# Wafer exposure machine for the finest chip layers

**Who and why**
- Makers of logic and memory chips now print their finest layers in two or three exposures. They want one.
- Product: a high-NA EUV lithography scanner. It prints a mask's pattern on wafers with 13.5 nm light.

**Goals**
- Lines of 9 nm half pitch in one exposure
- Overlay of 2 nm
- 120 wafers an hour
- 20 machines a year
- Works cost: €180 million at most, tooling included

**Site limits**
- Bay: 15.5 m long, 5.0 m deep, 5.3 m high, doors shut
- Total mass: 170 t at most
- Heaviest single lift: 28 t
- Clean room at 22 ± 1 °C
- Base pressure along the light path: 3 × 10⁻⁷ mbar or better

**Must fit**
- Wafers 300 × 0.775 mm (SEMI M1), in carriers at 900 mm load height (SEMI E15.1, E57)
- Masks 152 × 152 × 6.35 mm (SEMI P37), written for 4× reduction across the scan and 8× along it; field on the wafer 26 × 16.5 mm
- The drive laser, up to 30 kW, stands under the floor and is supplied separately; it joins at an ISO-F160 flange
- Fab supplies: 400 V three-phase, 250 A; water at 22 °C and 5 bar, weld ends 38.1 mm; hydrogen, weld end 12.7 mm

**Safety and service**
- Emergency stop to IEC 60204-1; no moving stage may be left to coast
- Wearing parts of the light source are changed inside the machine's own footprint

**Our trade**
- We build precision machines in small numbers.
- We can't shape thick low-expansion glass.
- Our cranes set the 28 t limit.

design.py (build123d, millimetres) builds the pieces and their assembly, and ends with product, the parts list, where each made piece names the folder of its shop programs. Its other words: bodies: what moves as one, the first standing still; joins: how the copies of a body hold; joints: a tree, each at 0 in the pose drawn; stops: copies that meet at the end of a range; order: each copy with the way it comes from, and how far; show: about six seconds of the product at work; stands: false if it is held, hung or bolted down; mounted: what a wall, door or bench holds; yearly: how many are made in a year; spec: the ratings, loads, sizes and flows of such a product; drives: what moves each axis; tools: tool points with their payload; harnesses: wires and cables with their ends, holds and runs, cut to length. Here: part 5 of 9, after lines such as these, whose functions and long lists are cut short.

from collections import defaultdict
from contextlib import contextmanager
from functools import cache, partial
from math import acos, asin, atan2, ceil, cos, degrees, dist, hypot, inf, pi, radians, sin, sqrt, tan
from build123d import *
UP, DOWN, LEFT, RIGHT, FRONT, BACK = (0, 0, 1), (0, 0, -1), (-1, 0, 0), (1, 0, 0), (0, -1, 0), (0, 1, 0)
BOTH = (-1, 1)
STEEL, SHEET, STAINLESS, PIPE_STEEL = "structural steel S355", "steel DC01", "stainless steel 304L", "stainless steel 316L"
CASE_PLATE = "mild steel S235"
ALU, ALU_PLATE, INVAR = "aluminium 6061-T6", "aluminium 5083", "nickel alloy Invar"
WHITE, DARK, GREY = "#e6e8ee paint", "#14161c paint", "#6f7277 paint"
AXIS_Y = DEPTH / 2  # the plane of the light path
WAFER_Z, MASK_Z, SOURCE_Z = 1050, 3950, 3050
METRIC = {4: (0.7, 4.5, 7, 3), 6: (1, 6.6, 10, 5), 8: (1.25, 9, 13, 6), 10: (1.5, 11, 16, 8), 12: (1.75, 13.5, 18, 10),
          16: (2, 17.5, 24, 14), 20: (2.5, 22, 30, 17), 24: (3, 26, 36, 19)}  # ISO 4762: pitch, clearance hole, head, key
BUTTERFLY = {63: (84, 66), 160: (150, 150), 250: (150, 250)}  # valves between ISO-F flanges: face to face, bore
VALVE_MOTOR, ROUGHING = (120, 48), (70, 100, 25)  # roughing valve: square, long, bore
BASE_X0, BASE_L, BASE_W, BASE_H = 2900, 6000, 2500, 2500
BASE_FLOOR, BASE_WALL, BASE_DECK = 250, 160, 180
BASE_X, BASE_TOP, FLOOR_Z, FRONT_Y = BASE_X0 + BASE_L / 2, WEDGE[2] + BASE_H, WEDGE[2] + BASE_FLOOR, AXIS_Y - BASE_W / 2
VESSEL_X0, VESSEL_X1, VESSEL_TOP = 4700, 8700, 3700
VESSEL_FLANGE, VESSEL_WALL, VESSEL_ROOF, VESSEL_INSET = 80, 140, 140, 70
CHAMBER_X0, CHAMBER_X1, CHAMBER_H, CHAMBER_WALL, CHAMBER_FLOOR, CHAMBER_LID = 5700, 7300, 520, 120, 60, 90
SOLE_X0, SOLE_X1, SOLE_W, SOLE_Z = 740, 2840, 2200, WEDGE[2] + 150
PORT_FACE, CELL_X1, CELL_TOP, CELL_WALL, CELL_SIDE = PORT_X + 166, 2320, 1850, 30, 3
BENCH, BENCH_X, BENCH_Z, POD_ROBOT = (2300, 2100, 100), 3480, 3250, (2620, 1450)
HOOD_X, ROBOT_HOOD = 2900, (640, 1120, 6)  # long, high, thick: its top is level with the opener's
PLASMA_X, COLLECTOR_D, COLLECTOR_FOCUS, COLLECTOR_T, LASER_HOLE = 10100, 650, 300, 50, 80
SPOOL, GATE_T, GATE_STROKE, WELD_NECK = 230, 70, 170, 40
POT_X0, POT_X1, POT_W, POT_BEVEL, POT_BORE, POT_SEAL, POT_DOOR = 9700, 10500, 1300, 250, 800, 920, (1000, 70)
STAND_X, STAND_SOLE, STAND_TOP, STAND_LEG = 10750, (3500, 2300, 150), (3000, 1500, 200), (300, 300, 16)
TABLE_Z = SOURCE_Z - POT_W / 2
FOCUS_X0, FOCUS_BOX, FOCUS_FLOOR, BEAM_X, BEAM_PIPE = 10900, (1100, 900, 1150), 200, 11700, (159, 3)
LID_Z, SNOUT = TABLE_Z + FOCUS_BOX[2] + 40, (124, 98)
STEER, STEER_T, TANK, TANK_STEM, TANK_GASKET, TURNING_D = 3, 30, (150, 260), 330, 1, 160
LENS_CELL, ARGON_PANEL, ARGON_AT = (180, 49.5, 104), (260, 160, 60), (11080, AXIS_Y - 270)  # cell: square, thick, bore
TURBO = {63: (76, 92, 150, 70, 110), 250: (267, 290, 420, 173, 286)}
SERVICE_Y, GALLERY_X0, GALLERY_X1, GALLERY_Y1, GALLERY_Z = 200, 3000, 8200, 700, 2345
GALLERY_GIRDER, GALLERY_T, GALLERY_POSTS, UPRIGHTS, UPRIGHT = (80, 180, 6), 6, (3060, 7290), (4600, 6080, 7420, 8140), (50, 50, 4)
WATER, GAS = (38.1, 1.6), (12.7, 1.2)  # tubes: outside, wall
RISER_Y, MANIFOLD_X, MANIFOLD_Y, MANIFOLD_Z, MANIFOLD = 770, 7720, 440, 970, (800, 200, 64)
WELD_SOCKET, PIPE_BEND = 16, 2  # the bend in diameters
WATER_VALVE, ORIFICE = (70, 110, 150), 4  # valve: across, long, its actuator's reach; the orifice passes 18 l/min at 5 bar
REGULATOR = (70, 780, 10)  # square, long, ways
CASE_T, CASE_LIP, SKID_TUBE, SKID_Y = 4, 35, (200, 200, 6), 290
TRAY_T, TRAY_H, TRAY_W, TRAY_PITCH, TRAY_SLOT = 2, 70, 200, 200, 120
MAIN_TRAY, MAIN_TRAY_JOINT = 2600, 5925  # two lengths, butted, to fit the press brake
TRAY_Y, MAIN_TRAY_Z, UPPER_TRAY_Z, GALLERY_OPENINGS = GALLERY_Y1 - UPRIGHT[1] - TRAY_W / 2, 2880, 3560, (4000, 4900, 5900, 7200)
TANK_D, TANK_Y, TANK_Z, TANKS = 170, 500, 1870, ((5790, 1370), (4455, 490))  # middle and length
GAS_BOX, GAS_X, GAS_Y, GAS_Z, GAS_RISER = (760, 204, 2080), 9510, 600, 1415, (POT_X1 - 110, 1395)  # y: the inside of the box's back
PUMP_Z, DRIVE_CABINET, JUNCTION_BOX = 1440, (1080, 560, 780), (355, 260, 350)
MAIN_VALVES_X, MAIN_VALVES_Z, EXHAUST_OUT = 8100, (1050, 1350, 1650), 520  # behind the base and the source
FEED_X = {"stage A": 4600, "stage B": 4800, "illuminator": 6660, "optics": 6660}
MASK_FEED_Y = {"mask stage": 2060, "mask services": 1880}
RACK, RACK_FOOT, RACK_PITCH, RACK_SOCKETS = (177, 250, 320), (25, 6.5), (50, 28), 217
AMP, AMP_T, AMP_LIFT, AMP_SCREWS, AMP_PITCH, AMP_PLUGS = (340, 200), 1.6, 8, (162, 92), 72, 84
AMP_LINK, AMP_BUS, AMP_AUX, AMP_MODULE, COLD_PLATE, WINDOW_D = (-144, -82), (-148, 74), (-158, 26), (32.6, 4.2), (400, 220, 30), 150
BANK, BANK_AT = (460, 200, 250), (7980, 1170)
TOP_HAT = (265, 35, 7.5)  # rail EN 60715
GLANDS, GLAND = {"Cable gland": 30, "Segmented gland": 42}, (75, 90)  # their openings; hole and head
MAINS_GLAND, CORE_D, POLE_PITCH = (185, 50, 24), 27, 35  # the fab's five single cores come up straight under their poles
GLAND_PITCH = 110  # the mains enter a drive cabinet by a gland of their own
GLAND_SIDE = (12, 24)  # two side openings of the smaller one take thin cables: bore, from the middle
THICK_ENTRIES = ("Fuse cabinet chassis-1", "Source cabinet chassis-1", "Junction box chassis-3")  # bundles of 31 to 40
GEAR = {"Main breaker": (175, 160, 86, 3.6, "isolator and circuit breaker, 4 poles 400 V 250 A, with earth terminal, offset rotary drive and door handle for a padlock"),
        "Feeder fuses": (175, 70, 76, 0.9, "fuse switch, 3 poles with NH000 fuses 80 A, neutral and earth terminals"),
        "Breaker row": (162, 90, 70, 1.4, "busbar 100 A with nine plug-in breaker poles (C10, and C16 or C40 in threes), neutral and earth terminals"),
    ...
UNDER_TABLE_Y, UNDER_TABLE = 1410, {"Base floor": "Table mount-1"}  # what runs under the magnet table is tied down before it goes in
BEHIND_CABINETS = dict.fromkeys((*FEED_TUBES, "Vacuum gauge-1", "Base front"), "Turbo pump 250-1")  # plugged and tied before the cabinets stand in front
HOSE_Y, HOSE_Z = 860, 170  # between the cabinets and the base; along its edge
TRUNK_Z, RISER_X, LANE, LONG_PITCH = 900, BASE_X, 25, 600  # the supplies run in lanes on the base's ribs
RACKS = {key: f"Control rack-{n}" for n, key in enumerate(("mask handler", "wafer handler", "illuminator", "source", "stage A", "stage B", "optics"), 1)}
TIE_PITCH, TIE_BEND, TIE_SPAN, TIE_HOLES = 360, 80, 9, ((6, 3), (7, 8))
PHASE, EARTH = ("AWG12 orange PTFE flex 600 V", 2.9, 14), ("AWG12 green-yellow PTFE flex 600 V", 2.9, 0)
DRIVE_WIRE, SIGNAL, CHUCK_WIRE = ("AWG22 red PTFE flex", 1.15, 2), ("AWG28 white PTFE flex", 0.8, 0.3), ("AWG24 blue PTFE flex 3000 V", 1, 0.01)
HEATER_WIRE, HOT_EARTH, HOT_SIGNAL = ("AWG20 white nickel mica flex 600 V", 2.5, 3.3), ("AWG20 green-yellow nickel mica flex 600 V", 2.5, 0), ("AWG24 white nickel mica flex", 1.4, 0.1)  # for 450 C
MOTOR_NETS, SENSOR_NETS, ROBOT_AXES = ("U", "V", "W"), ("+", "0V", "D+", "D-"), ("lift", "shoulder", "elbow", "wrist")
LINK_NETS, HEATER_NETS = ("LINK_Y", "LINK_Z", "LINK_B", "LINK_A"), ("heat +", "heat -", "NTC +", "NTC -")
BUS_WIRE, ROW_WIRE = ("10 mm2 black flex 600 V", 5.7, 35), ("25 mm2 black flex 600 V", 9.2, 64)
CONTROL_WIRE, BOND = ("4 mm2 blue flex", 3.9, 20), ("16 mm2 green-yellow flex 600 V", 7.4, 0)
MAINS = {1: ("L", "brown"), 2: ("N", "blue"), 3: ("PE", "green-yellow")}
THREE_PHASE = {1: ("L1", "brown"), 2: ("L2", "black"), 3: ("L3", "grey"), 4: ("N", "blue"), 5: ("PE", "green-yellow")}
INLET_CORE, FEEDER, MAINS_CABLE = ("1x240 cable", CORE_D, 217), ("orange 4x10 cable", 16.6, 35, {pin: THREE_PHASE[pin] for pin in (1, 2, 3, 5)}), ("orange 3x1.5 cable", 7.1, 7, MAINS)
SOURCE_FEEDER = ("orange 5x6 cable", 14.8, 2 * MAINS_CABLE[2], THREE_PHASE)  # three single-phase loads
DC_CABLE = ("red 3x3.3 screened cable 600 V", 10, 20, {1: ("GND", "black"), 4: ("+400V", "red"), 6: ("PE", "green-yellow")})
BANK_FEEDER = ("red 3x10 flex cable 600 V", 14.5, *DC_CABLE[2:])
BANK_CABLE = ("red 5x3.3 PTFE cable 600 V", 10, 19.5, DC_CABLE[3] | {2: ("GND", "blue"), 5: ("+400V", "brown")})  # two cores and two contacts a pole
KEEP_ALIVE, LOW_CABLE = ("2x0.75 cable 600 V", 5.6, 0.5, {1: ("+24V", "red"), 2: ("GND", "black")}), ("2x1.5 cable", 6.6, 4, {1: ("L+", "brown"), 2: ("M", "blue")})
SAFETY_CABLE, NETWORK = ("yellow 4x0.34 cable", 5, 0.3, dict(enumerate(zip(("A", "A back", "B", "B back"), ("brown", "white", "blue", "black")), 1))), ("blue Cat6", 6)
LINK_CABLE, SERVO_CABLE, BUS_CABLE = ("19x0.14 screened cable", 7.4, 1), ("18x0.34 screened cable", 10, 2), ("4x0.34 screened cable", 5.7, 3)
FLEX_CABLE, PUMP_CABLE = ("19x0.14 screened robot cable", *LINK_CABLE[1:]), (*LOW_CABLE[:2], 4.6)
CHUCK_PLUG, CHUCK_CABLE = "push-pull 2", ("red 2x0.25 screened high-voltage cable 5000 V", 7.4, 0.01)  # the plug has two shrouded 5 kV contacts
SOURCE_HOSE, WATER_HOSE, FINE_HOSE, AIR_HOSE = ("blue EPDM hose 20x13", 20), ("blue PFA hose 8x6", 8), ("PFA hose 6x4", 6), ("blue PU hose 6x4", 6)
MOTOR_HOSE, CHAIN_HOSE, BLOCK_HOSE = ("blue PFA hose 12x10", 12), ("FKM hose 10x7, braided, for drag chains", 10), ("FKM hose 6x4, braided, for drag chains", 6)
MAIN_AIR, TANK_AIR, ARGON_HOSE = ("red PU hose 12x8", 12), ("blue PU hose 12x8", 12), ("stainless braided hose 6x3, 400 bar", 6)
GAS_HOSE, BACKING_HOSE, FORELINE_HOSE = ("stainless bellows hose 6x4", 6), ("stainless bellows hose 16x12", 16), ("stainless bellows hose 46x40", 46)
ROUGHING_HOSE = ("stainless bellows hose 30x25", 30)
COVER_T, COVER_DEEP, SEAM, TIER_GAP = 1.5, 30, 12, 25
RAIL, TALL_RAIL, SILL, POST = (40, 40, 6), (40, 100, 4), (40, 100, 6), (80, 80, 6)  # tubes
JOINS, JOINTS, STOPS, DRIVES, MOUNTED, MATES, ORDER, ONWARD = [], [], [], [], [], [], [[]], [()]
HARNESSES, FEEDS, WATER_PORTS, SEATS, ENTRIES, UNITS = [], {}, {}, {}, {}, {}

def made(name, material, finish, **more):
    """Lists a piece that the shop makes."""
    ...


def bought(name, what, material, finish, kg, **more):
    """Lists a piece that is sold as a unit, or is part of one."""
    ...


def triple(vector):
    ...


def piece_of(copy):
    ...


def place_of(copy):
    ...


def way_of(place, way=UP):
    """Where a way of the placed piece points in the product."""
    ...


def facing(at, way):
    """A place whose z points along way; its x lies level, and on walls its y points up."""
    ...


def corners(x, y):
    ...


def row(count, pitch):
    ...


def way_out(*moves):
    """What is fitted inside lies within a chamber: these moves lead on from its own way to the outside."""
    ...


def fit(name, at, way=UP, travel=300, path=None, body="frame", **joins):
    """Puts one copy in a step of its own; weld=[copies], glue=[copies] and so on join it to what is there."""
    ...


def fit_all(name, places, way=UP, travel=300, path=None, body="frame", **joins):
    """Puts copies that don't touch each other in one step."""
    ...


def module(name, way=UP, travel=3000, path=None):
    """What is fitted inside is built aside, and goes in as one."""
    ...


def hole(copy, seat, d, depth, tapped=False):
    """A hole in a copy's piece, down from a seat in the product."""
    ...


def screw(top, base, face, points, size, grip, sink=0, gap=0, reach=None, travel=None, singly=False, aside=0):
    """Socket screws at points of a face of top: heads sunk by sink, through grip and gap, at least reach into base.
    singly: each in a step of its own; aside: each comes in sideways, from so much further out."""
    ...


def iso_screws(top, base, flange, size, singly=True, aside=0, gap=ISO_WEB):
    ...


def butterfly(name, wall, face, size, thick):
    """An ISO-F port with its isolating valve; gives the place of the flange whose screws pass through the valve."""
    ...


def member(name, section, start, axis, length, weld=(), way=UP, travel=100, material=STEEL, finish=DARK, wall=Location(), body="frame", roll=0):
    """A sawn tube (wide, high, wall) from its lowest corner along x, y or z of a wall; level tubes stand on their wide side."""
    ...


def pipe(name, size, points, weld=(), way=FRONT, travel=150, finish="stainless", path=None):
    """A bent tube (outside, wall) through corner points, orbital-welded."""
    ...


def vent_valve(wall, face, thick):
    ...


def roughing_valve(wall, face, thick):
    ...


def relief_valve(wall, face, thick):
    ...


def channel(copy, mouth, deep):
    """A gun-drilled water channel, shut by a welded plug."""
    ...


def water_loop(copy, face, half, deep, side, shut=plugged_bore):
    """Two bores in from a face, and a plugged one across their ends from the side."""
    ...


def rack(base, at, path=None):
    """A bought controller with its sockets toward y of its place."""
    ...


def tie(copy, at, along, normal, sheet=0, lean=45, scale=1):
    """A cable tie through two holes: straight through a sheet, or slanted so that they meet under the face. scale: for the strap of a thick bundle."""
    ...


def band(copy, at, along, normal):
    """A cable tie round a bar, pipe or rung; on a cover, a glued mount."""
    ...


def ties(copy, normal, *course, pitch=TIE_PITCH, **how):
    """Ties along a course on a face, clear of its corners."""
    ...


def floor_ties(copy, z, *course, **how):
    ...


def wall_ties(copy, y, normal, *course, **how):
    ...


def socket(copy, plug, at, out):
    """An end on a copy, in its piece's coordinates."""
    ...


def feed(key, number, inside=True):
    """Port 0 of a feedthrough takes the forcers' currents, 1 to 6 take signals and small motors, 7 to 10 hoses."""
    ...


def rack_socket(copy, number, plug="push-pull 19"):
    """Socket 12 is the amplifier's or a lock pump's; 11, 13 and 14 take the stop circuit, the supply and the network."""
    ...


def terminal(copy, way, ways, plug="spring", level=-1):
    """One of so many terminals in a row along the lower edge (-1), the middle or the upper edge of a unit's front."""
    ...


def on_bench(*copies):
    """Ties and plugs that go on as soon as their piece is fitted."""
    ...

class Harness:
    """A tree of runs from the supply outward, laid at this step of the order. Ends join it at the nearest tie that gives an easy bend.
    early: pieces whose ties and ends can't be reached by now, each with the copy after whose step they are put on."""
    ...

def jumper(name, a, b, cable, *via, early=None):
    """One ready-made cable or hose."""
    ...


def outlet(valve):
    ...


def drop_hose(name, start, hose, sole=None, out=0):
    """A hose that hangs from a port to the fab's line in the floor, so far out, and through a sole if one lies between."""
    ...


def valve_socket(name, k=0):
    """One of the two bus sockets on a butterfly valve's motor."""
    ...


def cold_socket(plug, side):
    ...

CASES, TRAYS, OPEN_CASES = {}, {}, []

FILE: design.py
def lay_pump(name, wall, face, thick, sole=None, out=0):
    """A turbo pump behind its isolating valve, and its foreline"""
    flange = butterfly(f"{name} pump valve", wall, face, 250, thick)
    pump = fit(bought("Turbo pump 250", "turbomolecular pump ISO-F250, 1900 l/s, backing KF40, 750 W", "stainless steel and aluminium", "stainless", 38.6), flange, way_of(face), 500)
    iso_screws(pump, wall, flange, 250, aside=100, gap=BUTTERFLY[250][0])
    drop_hose(f"{name.capitalize()} foreline", socket(pump, "fitting", (TURBO[250][3] - 2.5, 0, TURBO[250][4]), RIGHT), FORELINE_HOSE, sole, out)


def lay_pumps():
    """While hydrogen flows, the source's turbo pump is valved off, and the dry pumps under the floor draw the 200 slm through the exhaust duct at 1.5 mbar; they also rough the source."""
    side = lambda way: facing(Vector(PLASMA_X, AXIS_Y, SOURCE_Z) + Vector(way) * POT_W / 2, way) * Rot(0, 0, -90)
    rear, pot, sole = lambda x, z: facing((x, FRONT_Y + BASE_W, z), BACK), "Source vessel-1", "Source sole-1"
    lay_pump("front", "Base front-1", facing((3650, FRONT_Y, PUMP_Z), FRONT) * Rot(0, 0, 180), BASE_WALL, out=240)
    lay_pump("rear", "Base rear-1", rear(7700, PUMP_Z) * Rot(0, 0, -90), BASE_WALL)
    lay_pump("source", pot, side(FRONT), POT_W / 2, sole)
    flange = butterfly("exhaust valve", pot, side(BACK), 160, POT_W / 2)
    head = fit("Weld flange 160", flange, BACK)
    iso_screws(head, pot, flange, 160, gap=BUTTERFLY[160][0])
    corner = (flange * Pos(0, 0, EXHAUST_OUT)).position
    pipe("Exhaust duct", BEAM_PIPE, [(flange * Pos(0, 0, 40)).position, corner, (corner.X, corner.Y, 60)], [head], BACK)
    # Roughing, nitrogen vent and relief of the joined chambers
    rough, vent, _ = (lay("Base rear-1", rear(MAIN_VALVES_X, z), BASE_WALL) for lay, z in zip((roughing_valve, vent_valve, relief_valve), MAIN_VALVES_Z))
    drop_hose("Main roughing", outlet(rough), ROUGHING_HOSE, out=160)
    drop_hose("Source relief", outlet(UNITS["source relief"]), ROUGHING_HOSE, sole, 160)
    jumper("Main valve bus 1", valve_socket("rear pump valve", 1), socket(vent, "M8 4", (0, 15, 70), UP), BUS_CABLE)
    jumper("Main valve bus 2", socket(vent, "M8 4", (0, -15, 70), UP), socket(rough, "M8 4", (0, 27, ROUGHING[1]), UP), BUS_CABLE)
    UNITS["main vent"] = vent


def cabinet(name, x, y, z, size, finish=WHITE, vents=True, stands_on=(), bolted_to=None, fill=None, rails=(), entry=None, glands=1, opens=None):
    """A folded chassis with its lower left front corner at the point. rails: (height, gear from left to right); entry: the first gland's place on the back, from the middle of its foot.
    opens: posts stand in its hood's way, so the front is this flat door, which lifts out behind them."""
    CASES[f"{name} chassis"], CASES[made(f"{name} hood", SHEET, finish)] = (size, "chassis", vents), (size, "hood", vents)
    if opens:
        CASES[f"{name} hood"], CASES[made(opens, SHEET, finish)] = (size, "open hood", False), (size, "door", vents)
    wide, deep, _ = size
    at = Pos(x, y, z)
    chassis, back = fit(made(f"{name} chassis", CASE_PLATE, finish), at, UP, 20, weld=stands_on), at * facing((wide / 2, deep - CASE_T, 0), FRONT)
    OPEN_CASES.append((chassis, opens))
    if bolted_to:
        with way_out((0, 0, CASE_LIP), (0, -deep, 0)):
            screw(chassis, bolted_to, at * Pos(wide / 2, deep / 2, CASE_T), [(s * (wide / 2 - 60), 0) for s in BOTH], 8, CASE_T, reach=8)
    elif not stands_on:
        MOUNTED.append(chassis)
    for level, *units in rails:
        top_hat(chassis, back * Pos(0, level), units)
    if entry:
        ENTRIES[chassis] = [gland(chassis, back * Pos(*entry, -CASE_T) * Pos(k * GLAND_PITCH, 0) * Rot(180, 0, 0)) for k in range(glands)]
    if fill:
        fill(chassis, at * Pos(wide / 2, deep - CASE_T, CASE_T), deep)
    return chassis


def gland(chassis, face):
    """Gives the hold in the gland."""
    name = "Segmented gland" if chassis in THICK_ENTRIES else "Cable gland"
    hole(chassis, face, GLAND[0], CASE_T)
    what = f"snap-in split cable gland {GLAND[0]}, opening {GLANDS[name]}, with inserts that grip each cable"
    return fit(bought(name, what, "pa6", "grey plastic", 0.11), face, way_of(face), 40, snap=[chassis]), face * Pos(0, 0, 10) * Rot(0, 90, 0)


def top_hat(chassis, at, units):
    """A rail, spot-welded before the chassis is coated, and the gear that clips onto it."""
    bar = fit(bought("Top hat rail", f"top hat rail EN 60715 35 x 7.5, {TOP_HAT[0]} long", SHEET, "zinc steel", 0.09), at, way_of(at), 20, weld=[chassis])
    u = -sum(GEAR[name][0] + 2 for name in units) / 2
    for name in units:
        wide, _, _, kg, what = GEAR[name]
        fit(bought(name, what, "pa6", "#c8cacd plastic", kg), at * Pos(u + wide / 2 + 1, 0), way_of(at), 20, snap=[bar])
        u += wide + 2


def close_cabinets():
    """Each hood closes the front and sides of its chassis."""
    while OPEN_CASES:
        chassis, leaf = OPEN_CASES.pop(0)
        (wide, deep, high), at = CASES[piece_of(chassis)][0], place_of(chassis)
        hood = fit(piece_of(chassis).replace("chassis", "hood"), at, FRONT, deep + 20)
        face, points = at * facing((wide / 2, 0, high / 2), FRONT), [(0, s * (high / 2 - 22)) for s in BOTH]
        if leaf:
            for point in points:
                hole(hood, face * Pos(*point), METRIC[4][1], COVER_T)
            screw(fit(leaf, at, FRONT, 10), chassis, face * Pos(0, 0, COVER_T), points, 4, COVER_T, gap=COVER_T)
        else:
            screw(hood, chassis, face, points, 4, COVER_T)


def fill_cabinet(x, links, forcers, chassis, back, deep):
    """A control rack at x, whose cables leave by a window in the back for the feedthroughs (name, ports); and the amplifier of so many forcers."""
    way_in, level, wall = [(0, 0, CASE_LIP + 5), (0, -deep - 50, 0)], back.position.Z, back.position.Y
    window = Vector(x, wall, level + RACK_SOCKETS)
    for lift in (0,) if forcers else (-60, 0, 60, 120):
        hole(chassis, facing(window + Vector(0, 0, lift), FRONT), WINDOW_D, CASE_T)
    control = rack(chassis, Pos(x, wall - deep + RACK[1] / 2 + 45, level), way_in)
    sockets = iter(range(1, 11))
    for key, ports in links:
        outward = Vector(way_of(place_of(FEEDS[key])))
        for port in sorted(ports, key=lambda port: -feed(key, port)[2].position.Z):
            end = feed(key, port, False)
            start = rack_socket(control, next(sockets), end[1])
            through = window + Vector(start[2].position.X - x, 0, (start[2].position.Z - window.Z) / 2)
            jumper(f"Link {key} {port}", start, end, CHUCK_CABLE if end[1] == CHUCK_PLUG else LINK_CABLE, *[through] * (outward.X > 0.5), early=BEHIND_CABINETS)
    if not forcers:
        return
    key, sideways = links[0][0], outward.X > 0.5
    middle = back * Pos(100 * sideways, -COLD_PLATE[1] / 2 - 5, COLD_PLATE[2])
    with module(f"amplifier {key}", path=way_in):
        cooler = fit(made("Cold plate", ALU, "aluminium"), middle)
        water_loop(cooler, middle * facing((0, COLD_PLATE[1] / 2, -10), BACK), 175, COLD_PLATE[1] / 2, COLD_PLATE[0] / 2)
        board = fit(made("Amplifier board", "FR4", "green"), middle * Pos(0, 0, AMP_LIFT), glue=[cooler])
        screw(board, cooler, middle * Pos(0, 0, AMP_LIFT + AMP_T), corners(*AMP_SCREWS), 4, AMP_T, reach=8)
    with way_out(*way_in):
        screw(cooler, chassis, middle, [(s * 186, -60) for s in BOTH], 4, RACK_FOOT[1], sink=COLD_PLATE[2] - RACK_FOOT[1], reach=CASE_T - 0.5)
    for _, _, mouth in WATER_PORTS[cooler]:
        hole(chassis, mouth * Pos(0, 0, 5 + CASE_T), 24, CASE_T)
    with Harness(f"Forcers {key}", BEHIND_CABINETS | on_bench(chassis, board)) as h:
        plug, toward = feed(key, 0, False), 1 if x > middle.position.X else -1
        corner = Vector(x, plug[2].position.Y, plug[2].position.Z) if sideways else Vector(plug[2].position.X, wall + 40, window.Z)
        h.run(tie(chassis, window - Vector(toward * 160, 0), RIGHT, FRONT, CASE_T), Vector(corner.X, wall - 8, window.Z), corner, plug)
        for k in range(1, forcers + 1):
            end = socket(board, f"Mega-Fit 2x2: J{k}", (row(4, AMP_PITCH)[k - 1], AMP_PLUGS, AMP_T), UP)
            h.wires(end, plug, "", [f"{phase}{k}" for phase in MOTOR_NETS], PHASE)
        h.wires(end, plug, "", ["PE"], EARTH)
    with Harness(f"Amplifier link {key}", on_bench(control, chassis)) as h:
        ends = rack_socket(control, 12), socket(board, "Micro-Fit 2x2: J6", (*AMP_LINK, AMP_T), UP)
        h.run(ends[0], tie(chassis, window - Vector(toward * 160, 0, 60), RIGHT, FRONT, CASE_T), ends[1])
        h.wires(*ends, "", LINK_NETS, SIGNAL)


def pump_water(n):
    return [socket(f"Turbo pump 250-{n}", "fitting", (-TURBO[250][1] / 2, 0, w), LEFT) for w in (280, 360)]


def behind_base(x, rib):
    """From the vessel's roof down its back."""
    y = FRONT_Y + BASE_W
    return [Vector(x, y + 25, VESSEL_TOP + 5), tie("Vessel roof-1", (x, y, VESSEL_TOP - 110), DOWN, BACK), tie("Vessel flange-1", (rib, y, BASE_TOP + 40), DOWN, BACK), tie("Base rear-1", (rib, y, 2050), DOWN, BACK)]


def over_source(x, side):
    """From the source vessel's top over its bevel, and down its front (-1) or back."""
    half = POT_W / 2
    at = lambda v, w: Vector(x, AXIS_Y + side * v, SOURCE_Z + w)
    return [at(half - POT_BEVEL + 8, half + 18), tie("Source vessel-1", at(half - POT_BEVEL / 2, half - POT_BEVEL / 2), (0, side, -1), (0, side, 1)),
            at(half + 18, half - POT_BEVEL + 8), tie("Source vessel-1", at(half, half - POT_BEVEL - 90), DOWN, (0, side, 0))]


def lay_hoses():
    """Water from the regulators, air over the buffer tanks from the valve terminal, hydrogen and argon: along the base, and over the roof to the source."""
    nipples = defaultdict(int)
    outer = lambda key, port: feed(key, port, False)

    def nipple(bank):
        nipples[bank] += 1
        return socket(f"Flow regulator-{bank}", "fitting", (0, -REGULATOR[0] / 2 - 30, 490 + row(REGULATOR[2], 56)[-nipples[bank]]), FRONT)

    plates = [WATER_PORTS[f"Cold plate-{n}"] for n in (1, 2, 3)]
    loops = [(outer("stage A", 8), plates[1][0]), (outer("stage B", 8), plates[2][1]), (outer("stage A", 7), outer("stage A", 10)),
             (outer("optics", 8), outer("optics", 9)), (outer("illuminator", 9), outer("illuminator", 10)), pump_water(1)]
    wall, valves = "Base front-1", entry_of("Valve cabinet")
    early = BEHIND_CABINETS | {copy: copy for copy in (*[ports[0][0] for ports in plates], *[FEEDS[key] for key in MASK_FEED_Y])}
    lead = lambda end: [Vector(end[2].position.X + 45, HOSE_Y, end[2].position.Z - 55)] * (end[0] in FEEDS.values())
    with Harness("Water hoses", early | UNDER_TABLE) as h:
        h.run(*wall_ties("Base floor-1", FRONT_Y, FRONT, (7200, HOSE_Z), (4200, HOSE_Z), scale=1.5), *wall_ties(wall, FRONT_Y, FRONT, (4010, 450), (4010, 1150)))
        for k, ends in enumerate(loops):
            for bank, end in zip(((1, 2), (3, 4))[k % 2], ends):
                h.branch(*lead(end), end)
                h.cable(nipple(bank), end, *(MOTOR_HOSE if k < 2 else WATER_HOSE))
    with Harness("Gas hoses", early | UNDER_TABLE) as h:
        trunk = wall_ties("Base floor-1", FRONT_Y, FRONT, (8520, HOSE_Z + 90), (5000, HOSE_Z + 90))
        h.run(valves, turn_behind(valves, -1), *trunk)
        for way, end in enumerate([outer(key, port) for key, port in (("stage B", 7), ("stage B", 10), ("illuminator", 7), ("illuminator", 8))], 1):
            h.branch(*lead(end), end)
            h.cable(h.gear(valves, "Valve terminal-1", way, 9, "fitting"), end, *AIR_HOSE)
        hydrogen = socket("Gas stick-1", "fitting", (-149, 0, 105), LEFT)
        h.run(hydrogen, *from_gas_box(0), tie(wall, (8850, FRONT_Y, 1000), DOWN, FRONT), tie(wall, (8600, FRONT_Y, 440), LEFT, FRONT), trunk[1])
        for end in (outer("optics", 7), outer("optics", 10)):
            h.branch(*lead(end), end)
            h.cable(hydrogen, end, *GAS_HOSE)
        top = tie("Drive cabinet chassis-2", (5600, TANK_Y, SKID_TUBE[1] + DRIVE_CABINET[2]), LEFT, UP, CASE_T)
        h.branch(tie(wall, (RISER_X - 25, FRONT_Y, 650), UP, FRONT), Vector(5810, 700, 1010), top)
        large, small = (socket(f"Buffer tank {long}-1", "fitting", (u, 0, -TANK_D / 2), DOWN) for (_, long), u in zip(TANKS, (-550, 190)))
        h.run(top, *[Vector(x, TANK_Y, z) for x, z in ((5300, 1180), (4800, 1210), (4660, 1400))], small)
        h.run(top, large)
        h.cable((wall, "open", Pos(6400, HOSE_Y, 0)), small, *MAIN_AIR)
        h.cable(h.gear(valves, "Valve terminal-1", 5, 9, "fitting"), large, *TANK_AIR)
    jumper("Tank link", *[socket(f"Buffer tank {long}-1", "fitting", (s * long / 2, 0, 0), (s, 0, 0)) for s, (_, long) in zip(BOTH, TANKS)], TANK_AIR)
    panel_ports = [socket("Argon panel-1", "fitting", (10 - ARGON_PANEL[0] / 2, s * 25, 34), LEFT) for s in BOTH]
    with Harness("Source hoses", BEHIND_CABINETS | on_bench("Mask supply-1", "Lens cell-1", "Collector-1")) as h:
        pipes = [band("Mask supply-1", (7700 + WATER[0] / 2, RISER_Y, 1320), UP, RIGHT), band("Vessel supply-1", (7450, RISER_Y - WATER[0] / 2, 1750), UP, FRONT)]
        roof = floor_ties("Vessel roof-1", VESSEL_TOP, (8600, 1150), (8600, 3330), pitch=LONG_PITCH, scale=1.5)
        h.run(pipes[0], Vector(7680, RISER_Y - 70, 1520), pipes[1], Vector(GALLERY_OPENINGS[3], TRAY_Y, GALLERY_Z), Vector(7225, TRAY_Y, MAIN_TRAY_Z), band("Rack upright-3", (UPRIGHTS[2] + 25, TRAY_Y + TRAY_W / 2, 3320), UP, FRONT),
              *[tie("Illuminator tray-1", (x, TRAY_Y, UPPER_TRAY_Z + TRAY_T), RIGHT, UP, TRAY_T) for x in (7705, 8305)], Vector(8590, 700, VESSEL_TOP), *roof, *behind_base(8600, 8310))
        h.branch(*floor_ties("Source vessel-1", SOURCE_Z + POT_W / 2, (POT_X0 + 40, AXIS_Y + 350), (POT_X1 - 60, AXIS_Y + 350)), radius=150)
        h.branch(tie("Collector door-1", (POT_X1 + POT_DOOR[1], AXIS_Y - 140, SOURCE_Z + 330), DOWN, RIGHT))
        h.branch(*floor_ties("Focus lid-1", LID_Z, (FOCUS_X0 + 150, AXIS_Y + 330), (BEAM_X - 300, AXIS_Y + 220)))
        h.branch(*floor_ties("Source vessel-1", SOURCE_Z + POT_W / 2, (POT_X1 - 35, AXIS_Y + 130), (POT_X1 - 35, AXIS_Y - 220)), *over_source(POT_X1 - 60, -1))
        leads = {"Collector-1": [(125, 0, 0), (60, 0, 0)], "Turning mirror-1": [(-70, 30, 120), (0, 0, 45)], "Lens cell-1": [(-30, 0, 300)]}
        for ends in (*[WATER_PORTS[copy] for copy in leads], *map(pump_water, (2, 3))):
            for bank, end in zip((3, 4), ends):
                h.run(start := nipple(bank), Vector(7780, 700, 900), pipes[0])
                h.branch(*[end[2].position + Vector(off) for off in leads.get(end[0], ())], end)
                h.cable(start, end, *WATER_HOSE)
        h.run(argon := (wall, "open", Pos(7780, 700, 0)), pipes[0])
        h.cable(argon, panel_ports[1], *ARGON_HOSE)
        for k, key in enumerate(("main vent", "source vent")):
            h.run(nitrogen := (wall, "open", Pos(7750 - 20 * k, 720, 0)), pipes[0])
            h.cable(nitrogen, socket(UNITS[key], "fitting", (0, 22, 12), BACK), *FINE_HOSE)
        h.run(valves, tie(wall, (8580, FRONT_Y, 370), LEFT, FRONT), tie(wall, (8290, FRONT_Y, 700), UP, FRONT), Vector(7790, 840, 1050), pipes[0])
        for way, v in ((6, 340), (7, 520)):
            h.run(roof[2], Vector(8790, 2450, VESSEL_TOP + 25), end := socket("Source gate valve-1", "fitting", (32, v, GATE_T / 2), RIGHT))
            h.cable(h.gear(valves, "Valve terminal-1", way, 9, "fitting"), end, *AIR_HOSE)
    lid = socket("Tin tank lid-1", "fitting", (0, 0, 60), UP)
    jumper("Tank argon", panel_ports[0], lid, ARGON_HOSE, Vector(POT_X1 + 60, AXIS_Y - 180, lid[2].position.Z - 190), lid[2].position + Vector(130, -50, 70))
    for key, end in (("stage A", plates[1][1]), ("stage B", plates[2][0])):
        jumper(f"Water link {key}", outer(key, 9), end, MOTOR_HOSE, *[Vector(at[2].position.X + u, HOSE_Y, at[2].position.Z) for at, u in zip((outer(key, 9), end), (-70, 70) if key == "stage A" else (70, -70))], early=early)
    # The mask stage and its amplifier tap the pipes of the mask chamber, ahead of its orifice and behind it
    jumper("Water link mask stage", outer("mask stage", 8), plates[0][1], MOTOR_HOSE, early=early)
    lane = (CHAMBER_X1 + 7430) / 2
    for name, x, turn, end in (("Mask supply", 7700, lane, outer("mask services", 8)), ("Mask return", 7850, 8320, plates[0][0])):
        tap = (f"{name}-1", "fitting", facing((x, RISER_Y + WATER[0] / 2, 3300), BACK))
        hole(tap[0], tap[2], 8, 6)
        jumper(f"{name} tap", tap, end, MOTOR_HOSE, tie("Vessel roof-1", (turn, FRONT_Y, VESSEL_TOP - 70), UP, FRONT), Vector(turn, FRONT_Y + 15, VESSEL_TOP + 35),
               *floor_ties("Vessel roof-1", VESSEL_TOP, (turn, 1200), (turn, 1750)), early=early | on_bench("Vessel roof-1"))


def wire_switchgear():
    """The fab's cores to the main breaker, on through the 80 A fuses to both rows of breakers; and the bus supply's loop through the two contactors."""
    edge = lambda copy, way, u=0: socket(copy, "screw", (u + way[0] * GEAR[piece_of(copy)][0] / 2, way[1] * GEAR[piece_of(copy)][1] / 2, 57 - 15 * abs(way[0])), way)
    for u, (net, colour) in zip(row(5, POLE_PITCH), THREE_PHASE.values()):
        at = place_of("Mains gland-1") * Pos(u, 0, MAINS_GLAND[2] / 2)
        with Harness(f"Mains inlet {net}") as h:
            ends = ("Mains gland-1", "open", Pos(at.position.X, at.position.Y, 0)), edge("Main breaker-1", FRONT, u)
            h.run(ends[0], ("Mains gland-1", at * Rot(0, 90, 0)), ends[1], less=2)
            h.cable(*ends, *INLET_CORE, {1: (net, colour)})
    for k, (a, b, out, poles, wire) in enumerate(((edge("Main breaker-1", BACK), edge("Feeder fuses-1", FRONT), 0, 5, ROW_WIRE), (edge("Feeder fuses-1", BACK), edge("Breaker row-2", FRONT), 0, 5, ROW_WIRE),
                                                  (edge("Breaker row-2", LEFT), edge("Breaker row-3", LEFT), 42, 5, ROW_WIRE),
                                                  (edge("Bus supply-1", FRONT, 30), edge("Contactor-2", FRONT), 70, 3, BUS_WIRE), (edge("Contactor-2", BACK), edge("Contactor-3", BACK), 40, 3, BUS_WIRE),
                                                  (edge("Bus supply-1", FRONT, -30), edge("Contactor-3", FRONT), 40, 3, BUS_WIRE)), 1):
        with Harness(f"Switchgear link {k}", {f"Contactor-{n}": f"Contactor-{n}" for n in (2, 3)}) as h:
            corner, way = (a[2] * Pos(0, 0, out)).position, Vector(way_of(a[2]))
            h.run(a, *[corner, b[2].position + way * (corner - b[2].position).dot(way)] * (out > 0), b, less=round(3 * wire[1]) * (out > 0))
            for net, colour in list(THREE_PHASE.values())[:poles]:
                h.wires(a, b, f"link {k}" * (net != "PE"), [net], (wire[0].replace("black", colour), wire[1], wire[2] * net.startswith("L")))


def entry_of(name, number=1, side=0, which=0):
    """The middle opening of a cabinet's gland, or the lower (-1) or upper one."""
    copy, at = ENTRIES[f"{name} chassis-{number}"][which]
    return copy, Pos(0, 0, side * GLAND_SIDE[1]) * at


def turn_behind(entry, side):
    """Where a bundle turns to the left (-1) or right, between a gland and the base."""
    return entry[1].position + Vector(110 * side, 105)

def from_gas_box(side):
    """Through its gland, and past the platform's post toward the base."""
    entry = entry_of("Gas box", side=side)
    return [entry, turn_behind(entry, -1), Vector(8900, 850, 1250)]


def safety(h, way):
    """One of the safety controller's upper row of terminals."""
    return h.gear(entry_of("Junction box", 3), "Safety controller-1", way, 12, "spring", 1)


def along_base(*course, **how):
    return wall_ties("Base front-1", FRONT_Y, FRONT, *course, pitch=LONG_PITCH, **how)


def to_wafer_handler(x, lane):
    return [*along_base((x, TRUNK_Z + lane), (3000, TRUNK_Z + lane)), Vector(2790, 940, 780), *floor_ties("Handler sole-1", SOLE_Z, (2700, 1200 + lane), (2390 + lane, 1200 + lane), (2390 + lane, 2000), pitch=2 * TIE_PITCH)]


def in_drive_cabinet(number, u):
    return tie(f"Drive cabinet chassis-{number}", (entry_of("Drive cabinet", number)[1].position.X + u, SERVICE_Y + DRIVE_CABINET[1] - CASE_T, 600), DOWN, FRONT, CASE_T)


def board_supplies(number):
    return [(socket(f"Amplifier board-{number}", plug, (*at, AMP_T), UP), cable) for plug, at, cable in (("Mega-Fit 2x3: J5", AMP_BUS, DC_CABLE), ("Micro-Fit 2x1: J7", AMP_AUX, KEEP_ALIVE))]


def bank_terminal(u):
    return socket("Capacitor bank-1", "screw", (u, BANK[1] / 2, BANK[2] - 40), BACK)


def lay_bank(chassis):
    """It gives the mask stage the 1200 J of each run-up and takes them back, so that the supply's cable carries only the losses. If the mains fail, the stage is braked on it."""
    what = "capacitor bank 100 mF 450 V with fuse, discharge relay and covered terminals"
    with way_out((0, 0, CASE_LIP), (0, -500, 0)):
        bank = fit(bought("Capacitor bank", what, "aluminium and steel", "#b9b9bd paint", 22), Pos(*BANK_AT, VESSEL_TOP + CASE_T), travel=5)
    with way_out((0, 0, BANK[2]), (0, -500, 0)):
        screw(bank, chassis, place_of(bank) * Pos(0, 0, RACK_FOOT[1]), corners(180, (BANK[1] + RACK_FOOT[0]) / 2)[::3], 4, RACK_FOOT[1], reach=CASE_T - 0.5)
    jumper("Bank link", bank_terminal(-180), board_supplies(1)[0][0], BANK_CABLE, early=on_bench("Amplifier board-1"))


def wire_supplies():
    """Mains from the fuse cabinet along the base and up to the main tray, where the mask stage's bus and the network join; then over the vessel's roof to the source."""
    wall, roof, hood, pot, top = "Base front-1", "Vessel roof-1", "Robot hood-1", "Source vessel-1", SOURCE_Z + POT_W / 2
    fuses, left, right, power, control, upper, source = (entry_of(*which) for which in (("Fuse cabinet",), ("Drive cabinet", 1, -1, 1), ("Drive cabinet", 2), ("Junction box", 1, 1), ("Junction box", 3),
                                                                                        ("Illuminator cabinet",), ("Source cabinet",)))
    rungs = lambda *xs: [tie(f"Main tray-{1 + (x > MAIN_TRAY_JOINT)}", (x, TRAY_Y + 30, MAIN_TRAY_Z + TRAY_T), RIGHT, UP, TRAY_T) for x in xs]
    halt, mains, network = ({key: rack_socket(copy, number) for key, copy in RACKS.items()} for number in (11, 13, 14))
    pump = lambda n: socket(f"Turbo pump 250-{n}", "M12 power 3", (-TURBO[250][1] / 3, -150, 330), LEFT)
    fans = [socket(f"Fan filter unit-{n}", "M12 power 3", (s * 560, -200, 60), (s, 0, 0)) for n, s in zip((1, 3), BOTH)]
    heaters = [[socket(f"Tin heater-{n}", "screw", (TANK[0] / 2 + 40, s * 12, 90), RIGHT) for s in BOTH] for n in (1, 2)]
    stem, switch = cold_socket("M12 power 5", -1), socket(UNITS["focus lid"], "lead", (0, 0, 14), UP)
    permit, trigger = (("Base floor-1", "open", Pos(8270 + s * 15, FRONT_Y + BASE_W + 8, 0)) for s in BOTH)  # to the drive laser under the floor
    units = [*[(socket(f"Droplet camera-{n}", "M12 8", (-30, 0, 415), LEFT), LINK_CABLE) for n in (1, 2)], (socket("Vacuum gauge-5", "M8 4", (0, 0, 70), UP), BUS_CABLE),
             (cold_socket("M5 2", 1), ("2x0.14 screened flex cable", 3.6, 0.1)), (socket("Argon panel-1", "M8 4", (60, ARGON_PANEL[1] / 2 - 30, 34), BACK), BUS_CABLE),
             *[(end, BUS_CABLE) for end in (valve_socket("source pump valve"), valve_socket("exhaust valve"), socket(UNITS["source vent"], "M8 4", (0, 0, 70), UP))]]
    mask_bus = [(bank_terminal(120), BANK_FEEDER), board_supplies(1)[1]]
    behind = [(valve_socket("rear pump valve"), BUS_CABLE), (trigger, BUS_CABLE)]
    closed = {copy: copy for copy in (RACKS["illuminator"], RACKS["source"], "Amplifier board-1", "Capacitor bank-1", "Breaker row-1", "Contactor-1", "Heater controller-1",
                                     "Illuminator cabinet chassis-1", "Source cabinet chassis-1")}
    with Harness("Supplies", closed | BEHIND_CABINETS | on_bench("Handler sole-1", "Handler bench-1")) as h:
        # Along the base
        h.run(fuses, *to_wafer_handler(5700, -LANE), mains["wafer handler"])
        h.branch(*ties("Lock wall-1", RIGHT, (CELL_X1, 1300, 600), (CELL_X1, 1300, CELL_TOP - 100), pitch=LONG_PITCH), Vector(CELL_X1 + 8, 1310, CELL_TOP + 20), Vector(CELL_X1 - 30, 1450, CELL_TOP + 90),
                 tie("Cell roof-1", (CELL_X1 - 60, 1700, CELL_TOP + 15), BACK, UP, 15), fans[1])
        h.branch(tie(wall, (3970, FRONT_Y, 1300), UP, FRONT), pump(1))
        h.branch(turn_behind(left, 1), left, inner := in_drive_cabinet(1, 330), mains["stage A"])
        h.run(inner, bus := rack_socket(RACKS["stage A"], 8))
        h.cable(bus, valve_socket("front pump valve"), *BUS_CABLE)
        h.run(fuses, tie(wall, (6200, FRONT_Y, TRUNK_Z - LANE), RIGHT, FRONT), tie(wall, (6855 - LANE, FRONT_Y, 620), DOWN, FRONT), (mains["optics"][2] * Pos(0, 0, 110)).position, mains["optics"])
        h.branch(power)
        # Up to the main tray, and to the left
        riser, hub = along_base((RISER_X - LANE, 1150), (RISER_X - LANE, 2280), scale=1.5), tie("Base deck-1", (5700, FRONT_Y, 2500), LEFT, FRONT, scale=1.5)
        h.run(fuses, *riser, hub, Vector(5500, 780, 2640), Vector(5425, TRAY_Y + 20, MAIN_TRAY_Z), *rungs(5125, 4325, 3725), Vector(3400, 750, BENCH_Z - 40),
              *floor_ties("Handler bench-1", BENCH_Z, (3330, 1230), (3330, 1520)))
        side = AXIS_Y - BENCH[1] / 2 - ROBOT_HOOD[2]
        h.run(*rungs(3725), Vector(3330, 760, BENCH_Z - 90), *wall_ties(hood, side, FRONT, (3120, 3400), (3120, 4260), sheet=ROBOT_HOOD[2], pitch=LONG_PITCH),
              Vector(3120, side + 10, BENCH_Z + ROBOT_HOOD[1] + 35), tie(hood, (3120, 1380, BENCH_Z + ROBOT_HOOD[1]), BACK, UP, ROBOT_HOOD[2]), fans[0])
        h.run(right, turn_behind(right, 1), tie(wall, (5640, FRONT_Y, TRUNK_Z), RIGHT, FRONT), riser[0])
        h.run(control, tie("Base deck-1", (6250, FRONT_Y, 2500), LEFT, FRONT), hub)
        # To the right, and over the roof
        lane = floor_ties(roof, VESSEL_TOP, (8400, 1150), (8400, 3330), pitch=LONG_PITCH, scale=1.5)
        h.run(hub, Vector(5540, 760, 2640), Vector(5625, TRAY_Y + 20, MAIN_TRAY_Z), *rungs(MAIN_TRAY_JOINT - 20, 6525, 7325, 7925), Vector(8215, 600, 3120),
              band("Rack upright-4", (UPRIGHTS[3] + UPRIGHT[0], GALLERY_Y1 - 20, 3400), UP, RIGHT), Vector(8290, 800, VESSEL_TOP + 30), *lane, *(down := behind_base(8400, 8270)), pump(2))
        h.run(down[-1], *wall_ties("Base rear-1", FRONT_Y + BASE_W, BACK, (8270, 1500), (8270, 400), pitch=LONG_PITCH))
        inner = tie("Illuminator cabinet chassis-1", (7900, 1700 - CASE_T, 4020), LEFT, FRONT, CASE_T)
        h.run(lane[1], Vector(8290, 1890, 3840), upper, inner)
        for end in (halt["illuminator"], mains["illuminator"], network["illuminator"], *[end for end, _ in mask_bus]):
            h.run(inner, *[Vector(7670, 1520, 3880)] * (end[0] in RACKS.values()), end)
        lid = floor_ties("Focus lid-1", LID_Z, (FOCUS_X0 + 100, AXIS_Y + 200), (11340, AXIS_Y - 80), pitch=LONG_PITCH, scale=1.5)
        inner = wall_ties("Source cabinet chassis-1", 1735 - CASE_T, FRONT, (11625, 3400), (11600, 2850), sheet=CASE_T, pitch=LONG_PITCH)
        h.run(lane[2], *floor_ties(pot, top, (POT_X0 + 40, AXIS_Y + 260), (POT_X1 - 60, AXIS_Y + 260)), *lid, source, Vector(11590, 1640, 3640), *inner)
        for end in (halt["source"], network["source"], *[rack_socket(RACKS["source"], n + 1) for n in range(len(units + behind))]):
            h.run(inner[-1], end)
        for x, s in ((POT_X1 - 130, -1), (PLASMA_X + 130, 1)):
            h.run(*over_source(x, s)[::-1], tie(pot, (POT_X1 - 30, AXIS_Y + s * 305, top), RIGHT, UP), lid[0])
        edge, under = AXIS_Y - STAND_TOP[1] / 2, TABLE_Z - STAND_TOP[2]
        h.run(*ties("Source table-1", DOWN, (10420, AXIS_Y - 200, under), (10320, edge + 300, under)), Vector(10320, edge + 20, under - 90), Vector(10320, edge - 45, under - 20),
              tie("Source table-1", (10320, edge, TABLE_Z - 40), UP, FRONT), tie(pot, (10320, AXIS_Y - POT_W / 2, SOURCE_Z - 150), UP, FRONT), over_source(POT_X1 - 130, -1)[-1])
        flows = [socket(f"Flow switch-{n}", "lead", (0, 14, 45), BACK) for n in (1, 2)]
        h.run(flows[0], *wall_ties(pot, AXIS_Y - POT_W / 2, FRONT, (flows[0][2].position.X, SOURCE_Z + 220), (flows[0][2].position.X, SOURCE_Z + 350), (PLASMA_X + 150, SOURCE_Z + 350)),
              *over_source(POT_X1 - 130, -1)[2:0:-1])
        h.run(flows[1], tie("Focus housing-1", (FOCUS_X0, AXIS_Y + 200, LID_Z - 200), UP, LEFT), Vector(FOCUS_X0 - 25, AXIS_Y + 225, LID_Z + 5), lid[0])
        # Circuits
        breaker = lambda n, pole: h.gear(source if n == 1 else fuses, f"Breaker row-{n}", pole, 9, "spring", 0 if n == 3 else -1)
        h.cable(breaker(2, 9), breaker(1, 1), *SOURCE_FEEDER)
        for end in (pump(3), *heaters[0], *heaters[1], stem, switch, *[end for end, _ in units]):
            h.merge(end)
        for n, first, ends in ((2, 5, [*fans, h.gear(power, "Control supply-1", 1, 2)]), (1, 5, [pump(3)]),
                               (3, 2, [*[mains[key] for key in RACKS if key not in ("source", "stage B")], pump(1), pump(2)])):
            for pole, end in enumerate(ends, first):
                h.cable(breaker(n, pole), end, *MAINS_CABLE)
        for way, (band_end, sensor_end) in enumerate(heaters, 1):
            h.cable(h.gear(source, "Heater controller-1", way, 3), band_end, "orange 3x1.5 silicone flex cable", *MAINS_CABLE[1:])
            h.cable(h.gear(source, "Heater controller-1", way, 3, "spring", 0), sensor_end, "2x0.5 thermocouple flex cable", 5, 0.01, {1: ("+", "green"), 2: ("-", "white")})
        h.cable(h.gear(source, "Heater controller-1", 3, 3), stem, "orange 5x0.75 silicone flex cable", 7.1, HEATER_WIRE[2], MAINS | {4: ("+", "green"), 5: ("-", "white")})
        # A stop, or any open interlock, cuts the heaters and withdraws the permit that holds the laser's shutter open; the drives brake, and then lose their torque
        h.branch(halt["mask handler"])
        for way, end in enumerate((halt["mask handler"], halt["illuminator"], halt["source"], h.gear(source, "Contactor-1", 1, 1, "spring", 0), permit, switch), 1):
            h.cable(safety(h, way), end, *SAFETY_CABLE)
        for a, b in zip((switch, flows[1]), flows[::-1]):
            h.cable(a, b, *SAFETY_CABLE[:3])
        for way, (end, cable) in enumerate(mask_bus, 5):
            h.cable(h.gear(right, "Bus supply-1", way, 7), end, *cable)
        for way, key in enumerate(("mask handler", "illuminator", "source"), 1):
            h.cable(h.gear(control, "Machine controller-1", way, 5, "RJ45"), network[key], *NETWORK)
        for n, (end, cable) in enumerate(units + behind, 1):
            h.cable(rack_socket(RACKS["source"], n), end, *cable)
    jumper("Source rack link", terminal("Breaker row-1", 9, 9), mains["source"], MAINS_CABLE, Vector(11520, 1600, 3440),
           *wall_ties("Source cabinet chassis-1", 1735 - CASE_T, FRONT, (11550, 3250), (11550, 2850), sheet=CASE_T, pitch=LONG_PITCH), Vector(11645, 1600, 2600), early=closed)
    for k, ends in enumerate(((terminal("Breaker row-1", 4, 9), terminal("Contactor-1", 1, 1)), (terminal("Contactor-1", 1, 1, level=1), terminal("Heater controller-1", 3, 3, level=1))), 1):
        jumper(f"Heater link {k}", *ends, (*MAINS_CABLE[:2], 10, MAINS), early=closed)
    with Harness("Bus feeder", BEHIND_CABINETS) as h:
        inlet = entry_of("Drive cabinet", 2, which=1)
        h.run(fuses, Vector(5900, 790, 720), tie(wall, (5560, FRONT_Y, TRUNK_Z), LEFT, FRONT), inlet, in_drive_cabinet(2, -330), mains["stage B"])
        h.cable(h.gear(fuses, "Breaker row-2", 1, 9), h.gear(inlet, "Bus supply-1", 7, 7), *FEEDER)
        h.cable(h.gear(fuses, "Breaker row-3", 1, 9, "spring", 0), mains["stage B"], *MAINS_CABLE)
    with Harness("Stage bus A", BEHIND_CABINETS | on_bench("Amplifier board-2")) as h:
        left = entry_of("Drive cabinet")
        h.run(right, turn_behind(right, -1), tie(wall, (4700, FRONT_Y, TRUNK_Z), LEFT, FRONT), turn_behind(left, 1), left, inner := in_drive_cabinet(1, -190))
        for way, (end, cable) in enumerate(board_supplies(2), 3):
            h.run(inner, end)
            h.cable(h.gear(right, "Bus supply-1", way, 7), end, *cable)
    for way, (end, cable) in enumerate(board_supplies(3), 1):
        start = terminal("Bus supply-1", way, 7)
        jumper(f"Stage bus B {way}", start, end, cable, start[2].position + Vector(-20, -70, -70), start[2].position + Vector(-60, 0, -140))
    jumper("Base gauge", rack_socket(RACKS["stage B"], 8), socket("Vacuum gauge-1", "M8 4", (0, 0, 70), UP), BUS_CABLE, Vector(FEED_X["stage B"], 740, 460), early=BEHIND_CABINETS)


def wire_controls():
    """Network, stop circuits, contactor coils and 24 V between the controllers on the gallery and what stands under it, in a lane beside the mains."""
    wall, terminals, control, valves = "Base front-1", entry_of("Junction box", 2), entry_of("Junction box", 3), entry_of("Valve cabinet")
    halt, network = ({key: rack_socket(RACKS[key], number) for key in ("wafer handler", "stage A", "stage B", "optics")} for number in (11, 14))
    with Harness("Controls", BEHIND_CABINETS | on_bench("Handler sole-1", "Machine controller-1", "Terminal strip-1")) as h:
        riser = along_base((RISER_X + LANE, 2280), (RISER_X + LANE, 1150))
        h.run(control, tie("Base deck-1", (6250, FRONT_Y, 2450), LEFT, FRONT), *riser, *to_wafer_handler(5700, LANE), network["wafer handler"])
        for n, key in enumerate(("stage A", "stage B"), 1):
            entry = entry_of("Drive cabinet", n)
            h.branch(turn_behind(entry, 1), entry, in_drive_cabinet(n, -280 * (-1) ** n), network[key])
        h.run(riser[-1], *along_base((6200, TRUNK_Z + LANE), (8600, TRUNK_Z + LANE)), tie(wall, (8790, FRONT_Y, 420), DOWN, FRONT), valves)
        h.branch(low := tie(wall, (6855 + LANE, FRONT_Y, 620), DOWN, FRONT))
        for end in (network["optics"], halt["optics"]):
            h.run(low, (end[2] * Pos(0, 0, 110)).position, end)
        taps = [socket(f"Water valve-{n}", "M8 4", (WATER_VALVE[2] - u, 0, WATER_VALVE[1] - 25), UP) for n in (3, 2, 1) for u in (70, 20)]
        h.run(low, ((bus := rack_socket(RACKS["optics"], 12))[2] * Pos(0, 0, 110)).position, bus)
        h.branch(taps[0][2].position + Vector(0, 110, 80), taps[0])
        h.cable(bus, taps[0], *BUS_CABLE)
        monitor = socket("Gas monitor-1", "lead", (0, 0, 14), UP)
        h.branch(tie(wall, (8870, FRONT_Y, 1200), UP, FRONT), Vector(8950, 780, 1500), tie("Gas box chassis-1", (GAS_X - 300, GAS_Y + CASE_T, 1750), UP, BACK, CASE_T), monitor)
        for way, end in enumerate((*halt.values(), monitor), 7):
            h.cable(safety(h, way), end, *SAFETY_CABLE)
        h.branch(turn_behind(terminals, -1), terminals)
        for way, (end, level) in enumerate(zip([*network.values(), h.gear(valves, "Valve terminal-1", 9, 9, "RJ45")], (0, 0, 0, -1, 0)), 1):
            h.cable(h.gear(control, "Machine controller-1", way, 5, "RJ45", level), end, *NETWORK)
        for n in (1, 2):
            h.cable(h.gear(control, "Safety controller-1", 2 + n, 7), h.gear(entry, f"Contactor-{n + 1}", 1, 1), *SAFETY_CABLE)
        for way, end in enumerate((h.gear(control, "Machine controller-1", 5, 5), h.gear(control, "Safety controller-1", 1, 7)), 2):
            h.cable(h.gear(terminals, "Terminal strip-1", way, 4, "spring", 1), end, *LOW_CABLE)
        h.cable(h.gear(control, "Safety controller-1", 2, 7), h.gear(valves, "Valve terminal-1", 8, 9), *LOW_CABLE)  # a stop vents the valves and shuts the hydrogen off
    jumper("Water valve bus 1", *taps[1:3], BUS_CABLE, taps[1][2].position + Vector(15, 60, 75),
           *[tie("Gallery rear post-2", (GALLERY_X1 - POST[0] / 2, GALLERY_Y1 - POST[1], z), DOWN, FRONT, POST[2]) for z in (980, 520)])
    jumper("Water valve bus 2", *taps[3:5], BUS_CABLE)
    ends = [socket(copy, "RJ45", (u, -GEAR[piece_of(copy)][1] / 2, 60), FRONT) for copy, u in (("Machine controller-1", 38), ("Safety controller-1", -26))]
    jumper("Safety network", *ends, NETWORK, (ends[0][2].position + ends[1][2].position) / 2 - Vector(0, 0, 56))
    with Harness("Control supply") as h:
        power, terminals = (entry_of("Junction box", n, -1) for n in (1, 2))
        h.run(power, turn_behind(power, 1), turn_behind(terminals, -1), terminals)
        h.wires(h.gear(power, "Control supply-1", 2, 2), h.gear(terminals, "Terminal strip-1", 1, 4, "spring", 1), "control", ("L+", "M"), CONTROL_WIRE)
    with Harness("Gas control", BEHIND_CABINETS) as h:
        valves, stick = entry_of("Valve cabinet", side=1), socket("Gas stick-1", "M8 4", (-149, 0, 75), LEFT)
        h.run(valves, *along_base((8820, 420), (8820, 1000)), *from_gas_box(1)[::-1], stick)
        h.cable(h.gear(valves, "Valve terminal-1", 9, 9, "M8 4", 0), stick, *BUS_CABLE)


def wire_source_drives():
    """From the rack on the vessel's roof to the gate valve, and over the cone to the droplet generator's stage."""
    control, lane, top = RACKS["illuminator"], AXIS_Y - 200, SOURCE_Z + POT_W / 2
    with Harness("Source drives", on_bench(control)) as h:
        trunk = floor_ties("Vessel roof-1", VESSEL_TOP, (7950, lane), (VESSEL_X1 - 60, lane))
        h.run(*trunk, *floor_ties("Source vessel-1", top, (POT_X0 + 120, lane - 150), (PLASMA_X + 200, lane - 150)))
        for number, end, cable in ((8, socket("Source gate valve-1", "M8 4", (0, 565, GATE_T / 2), BACK), BUS_CABLE),
                                   *[(8 + n, socket(f"Steering stage {n}-1", "M12 8", (230, 0, STEER_T / 2), RIGHT), FLEX_CABLE) for n in (1, 2)]):
            start = rack_socket(control, number)
            h.run(start, Vector(start[2].position.X, 1760, VESSEL_TOP + 175), trunk[0])
            h.cable(start, end, *cable)


def water_valve(at, onto, way):
    what = "ball control valve, bore 25, weld ends 38.1, spring-closing actuator with fieldbus, 24 V 8 W"
    return fit(bought("Water valve", what, PIPE_STEEL, "stainless", 3.2), at, way, 20, weld=[onto])


def lay_water():
    """Supply (front bore) and return (rear bore) of the manifold, with loops through the walls of the optics vessel and the mask chamber."""
    bright, under = dict(material=STAINLESS, finish="stainless"), MANIFOLD_Z - MANIFOLD[2]
    legs = [member("Manifold leg", RAIL, (MANIFOLD_X + s * 370 - 20, MANIFOLD_Y - 20, 0), "z", under, **bright) for s in BOTH]
    MOUNTED.extend(legs)
    manifold = fit(made("Water manifold", PIPE_STEEL, "stainless"), Pos(MANIFOLD_X, MANIFOLD_Y, MANIFOLD_Z), weld=legs)
    supply, back = MANIFOLD_Y - 55, MANIFOLD_Y + 55
    seats = [facing((MANIFOLD_X + u, (supply, back)[k % 2], under), DOWN) for k, u in enumerate(row(5, 145)[:-1])]
    for seat in seats:
        hole(manifold, seat, 25, MANIFOLD[2] / 2)
    fit_all(bought("Flow regulator", "water flow regulator bank, 10 ways, 316L, weld ends", "stainless steel 316L", "stainless", 14), seats, DOWN, 60, weld=[manifold])
    left, right = MANIFOLD_X - 218, MANIFOLD_X + 290
    foot = 60 + WATER_VALVE[1]
    for name, turn, points in (("Water inlet", 90, [(left, supply, under), (left, supply, 810), (left, 205, 735), (8190, 205, 735), (8190, 205, foot)]),
                               ("Water outlet", -90, [(right, back, under), (right, back, foot)])):
        hole(manifold, facing(points[0], DOWN), 25, MANIFOLD[2] / 2)
        # Both shut when a vacuum gauge shows a leak
        valve = water_valve(Pos(points[-1]) * Pos(0, 0, -WATER_VALVE[1]) * Rot(0, 0, turn), pipe(name, WATER, points, [manifold], DOWN, 20), DOWN)
        WATER_PORTS[name] = triple((place_of(valve) * Pos(0, 0, 10)).position)
    wall_y = FRONT_Y + VESSEL_INSET
    for name, x, y, x_end, z, wall, face_y in (("Vessel supply", 7450, supply, 4950, 3040, "Vessel front-1", wall_y), ("Vessel return", 8000, back, 8450, 3040, "Vessel front-1", wall_y),
                                               ("Mask supply", 7700, supply, 5900, 3735, "Mask chamber-1", FRONT_Y), ("Mask return", 7850, back, 7140, 3735, "Mask chamber-1", FRONT_Y)):
        run = [(x, RISER_Y, z + 350), (x_end, RISER_Y, z + 350)] if name == "Mask return" else [(x, RISER_Y, z - 300), (x_end, RISER_Y, z - 300)] if name == "Mask supply" else [(x, RISER_Y, z)]
        hole(manifold, Pos(x, y, MANIFOLD_Z), 25, MANIFOLD[2] / 2)
        # An orifice and a throttling valve keep the two wall loops from shorting the manifold, so that every other loop has the whole pressure
        for d, start, deep in (*([(28, 0, 52), (ORIFICE, 51, 16)] if name == "Mask return" else [(25, 0, 80)]), (WATER[0] + 0.1, 0, WELD_SOCKET)):
            hole(wall, facing((x_end, face_y + start, z), FRONT), d, deep)
        start, lift = (water_valve(Pos(x, y, MANIFOLD_Z), manifold, UP), WATER_VALVE[1]) if name == "Vessel return" else (manifold, 0)
        pipe(name, WATER, [(x, y, MANIFOLD_Z + lift), (x, y, 1180 + lift), (x, RISER_Y, 1180 + lift), *run, (x_end, RISER_Y, z), (x_end, face_y + WELD_SOCKET, z)], [start, wall], travel=25)
    for wall, mouth, deep in (("Vessel front-1", (VESSEL_X1 - VESSEL_INSET, wall_y + 80, 3040), 3700), ("Mask chamber-1", (CHAMBER_X1, FRONT_Y + 80, 3735), 1420),
                              *[(manifold, (MANIFOLD_X + MANIFOLD[0] / 2, y, MANIFOLD_Z - MANIFOLD[2] / 2), MANIFOLD[0] - 60) for y in (supply, back)]):
        channel(wall, facing(mouth, RIGHT), deep)


def tray_slots(name):
    return [TRAYS[name] / 2 + u for u in row(TRAYS[name] // TRAY_PITCH, TRAY_PITCH)]


def junction_box(x, y, z, base, *units):
    cabinet("Junction box", x, y, z, JUNCTION_BOX, "#b9b9bd paint", False, [base], rails=[(130, *units)], entry=(0, 270))
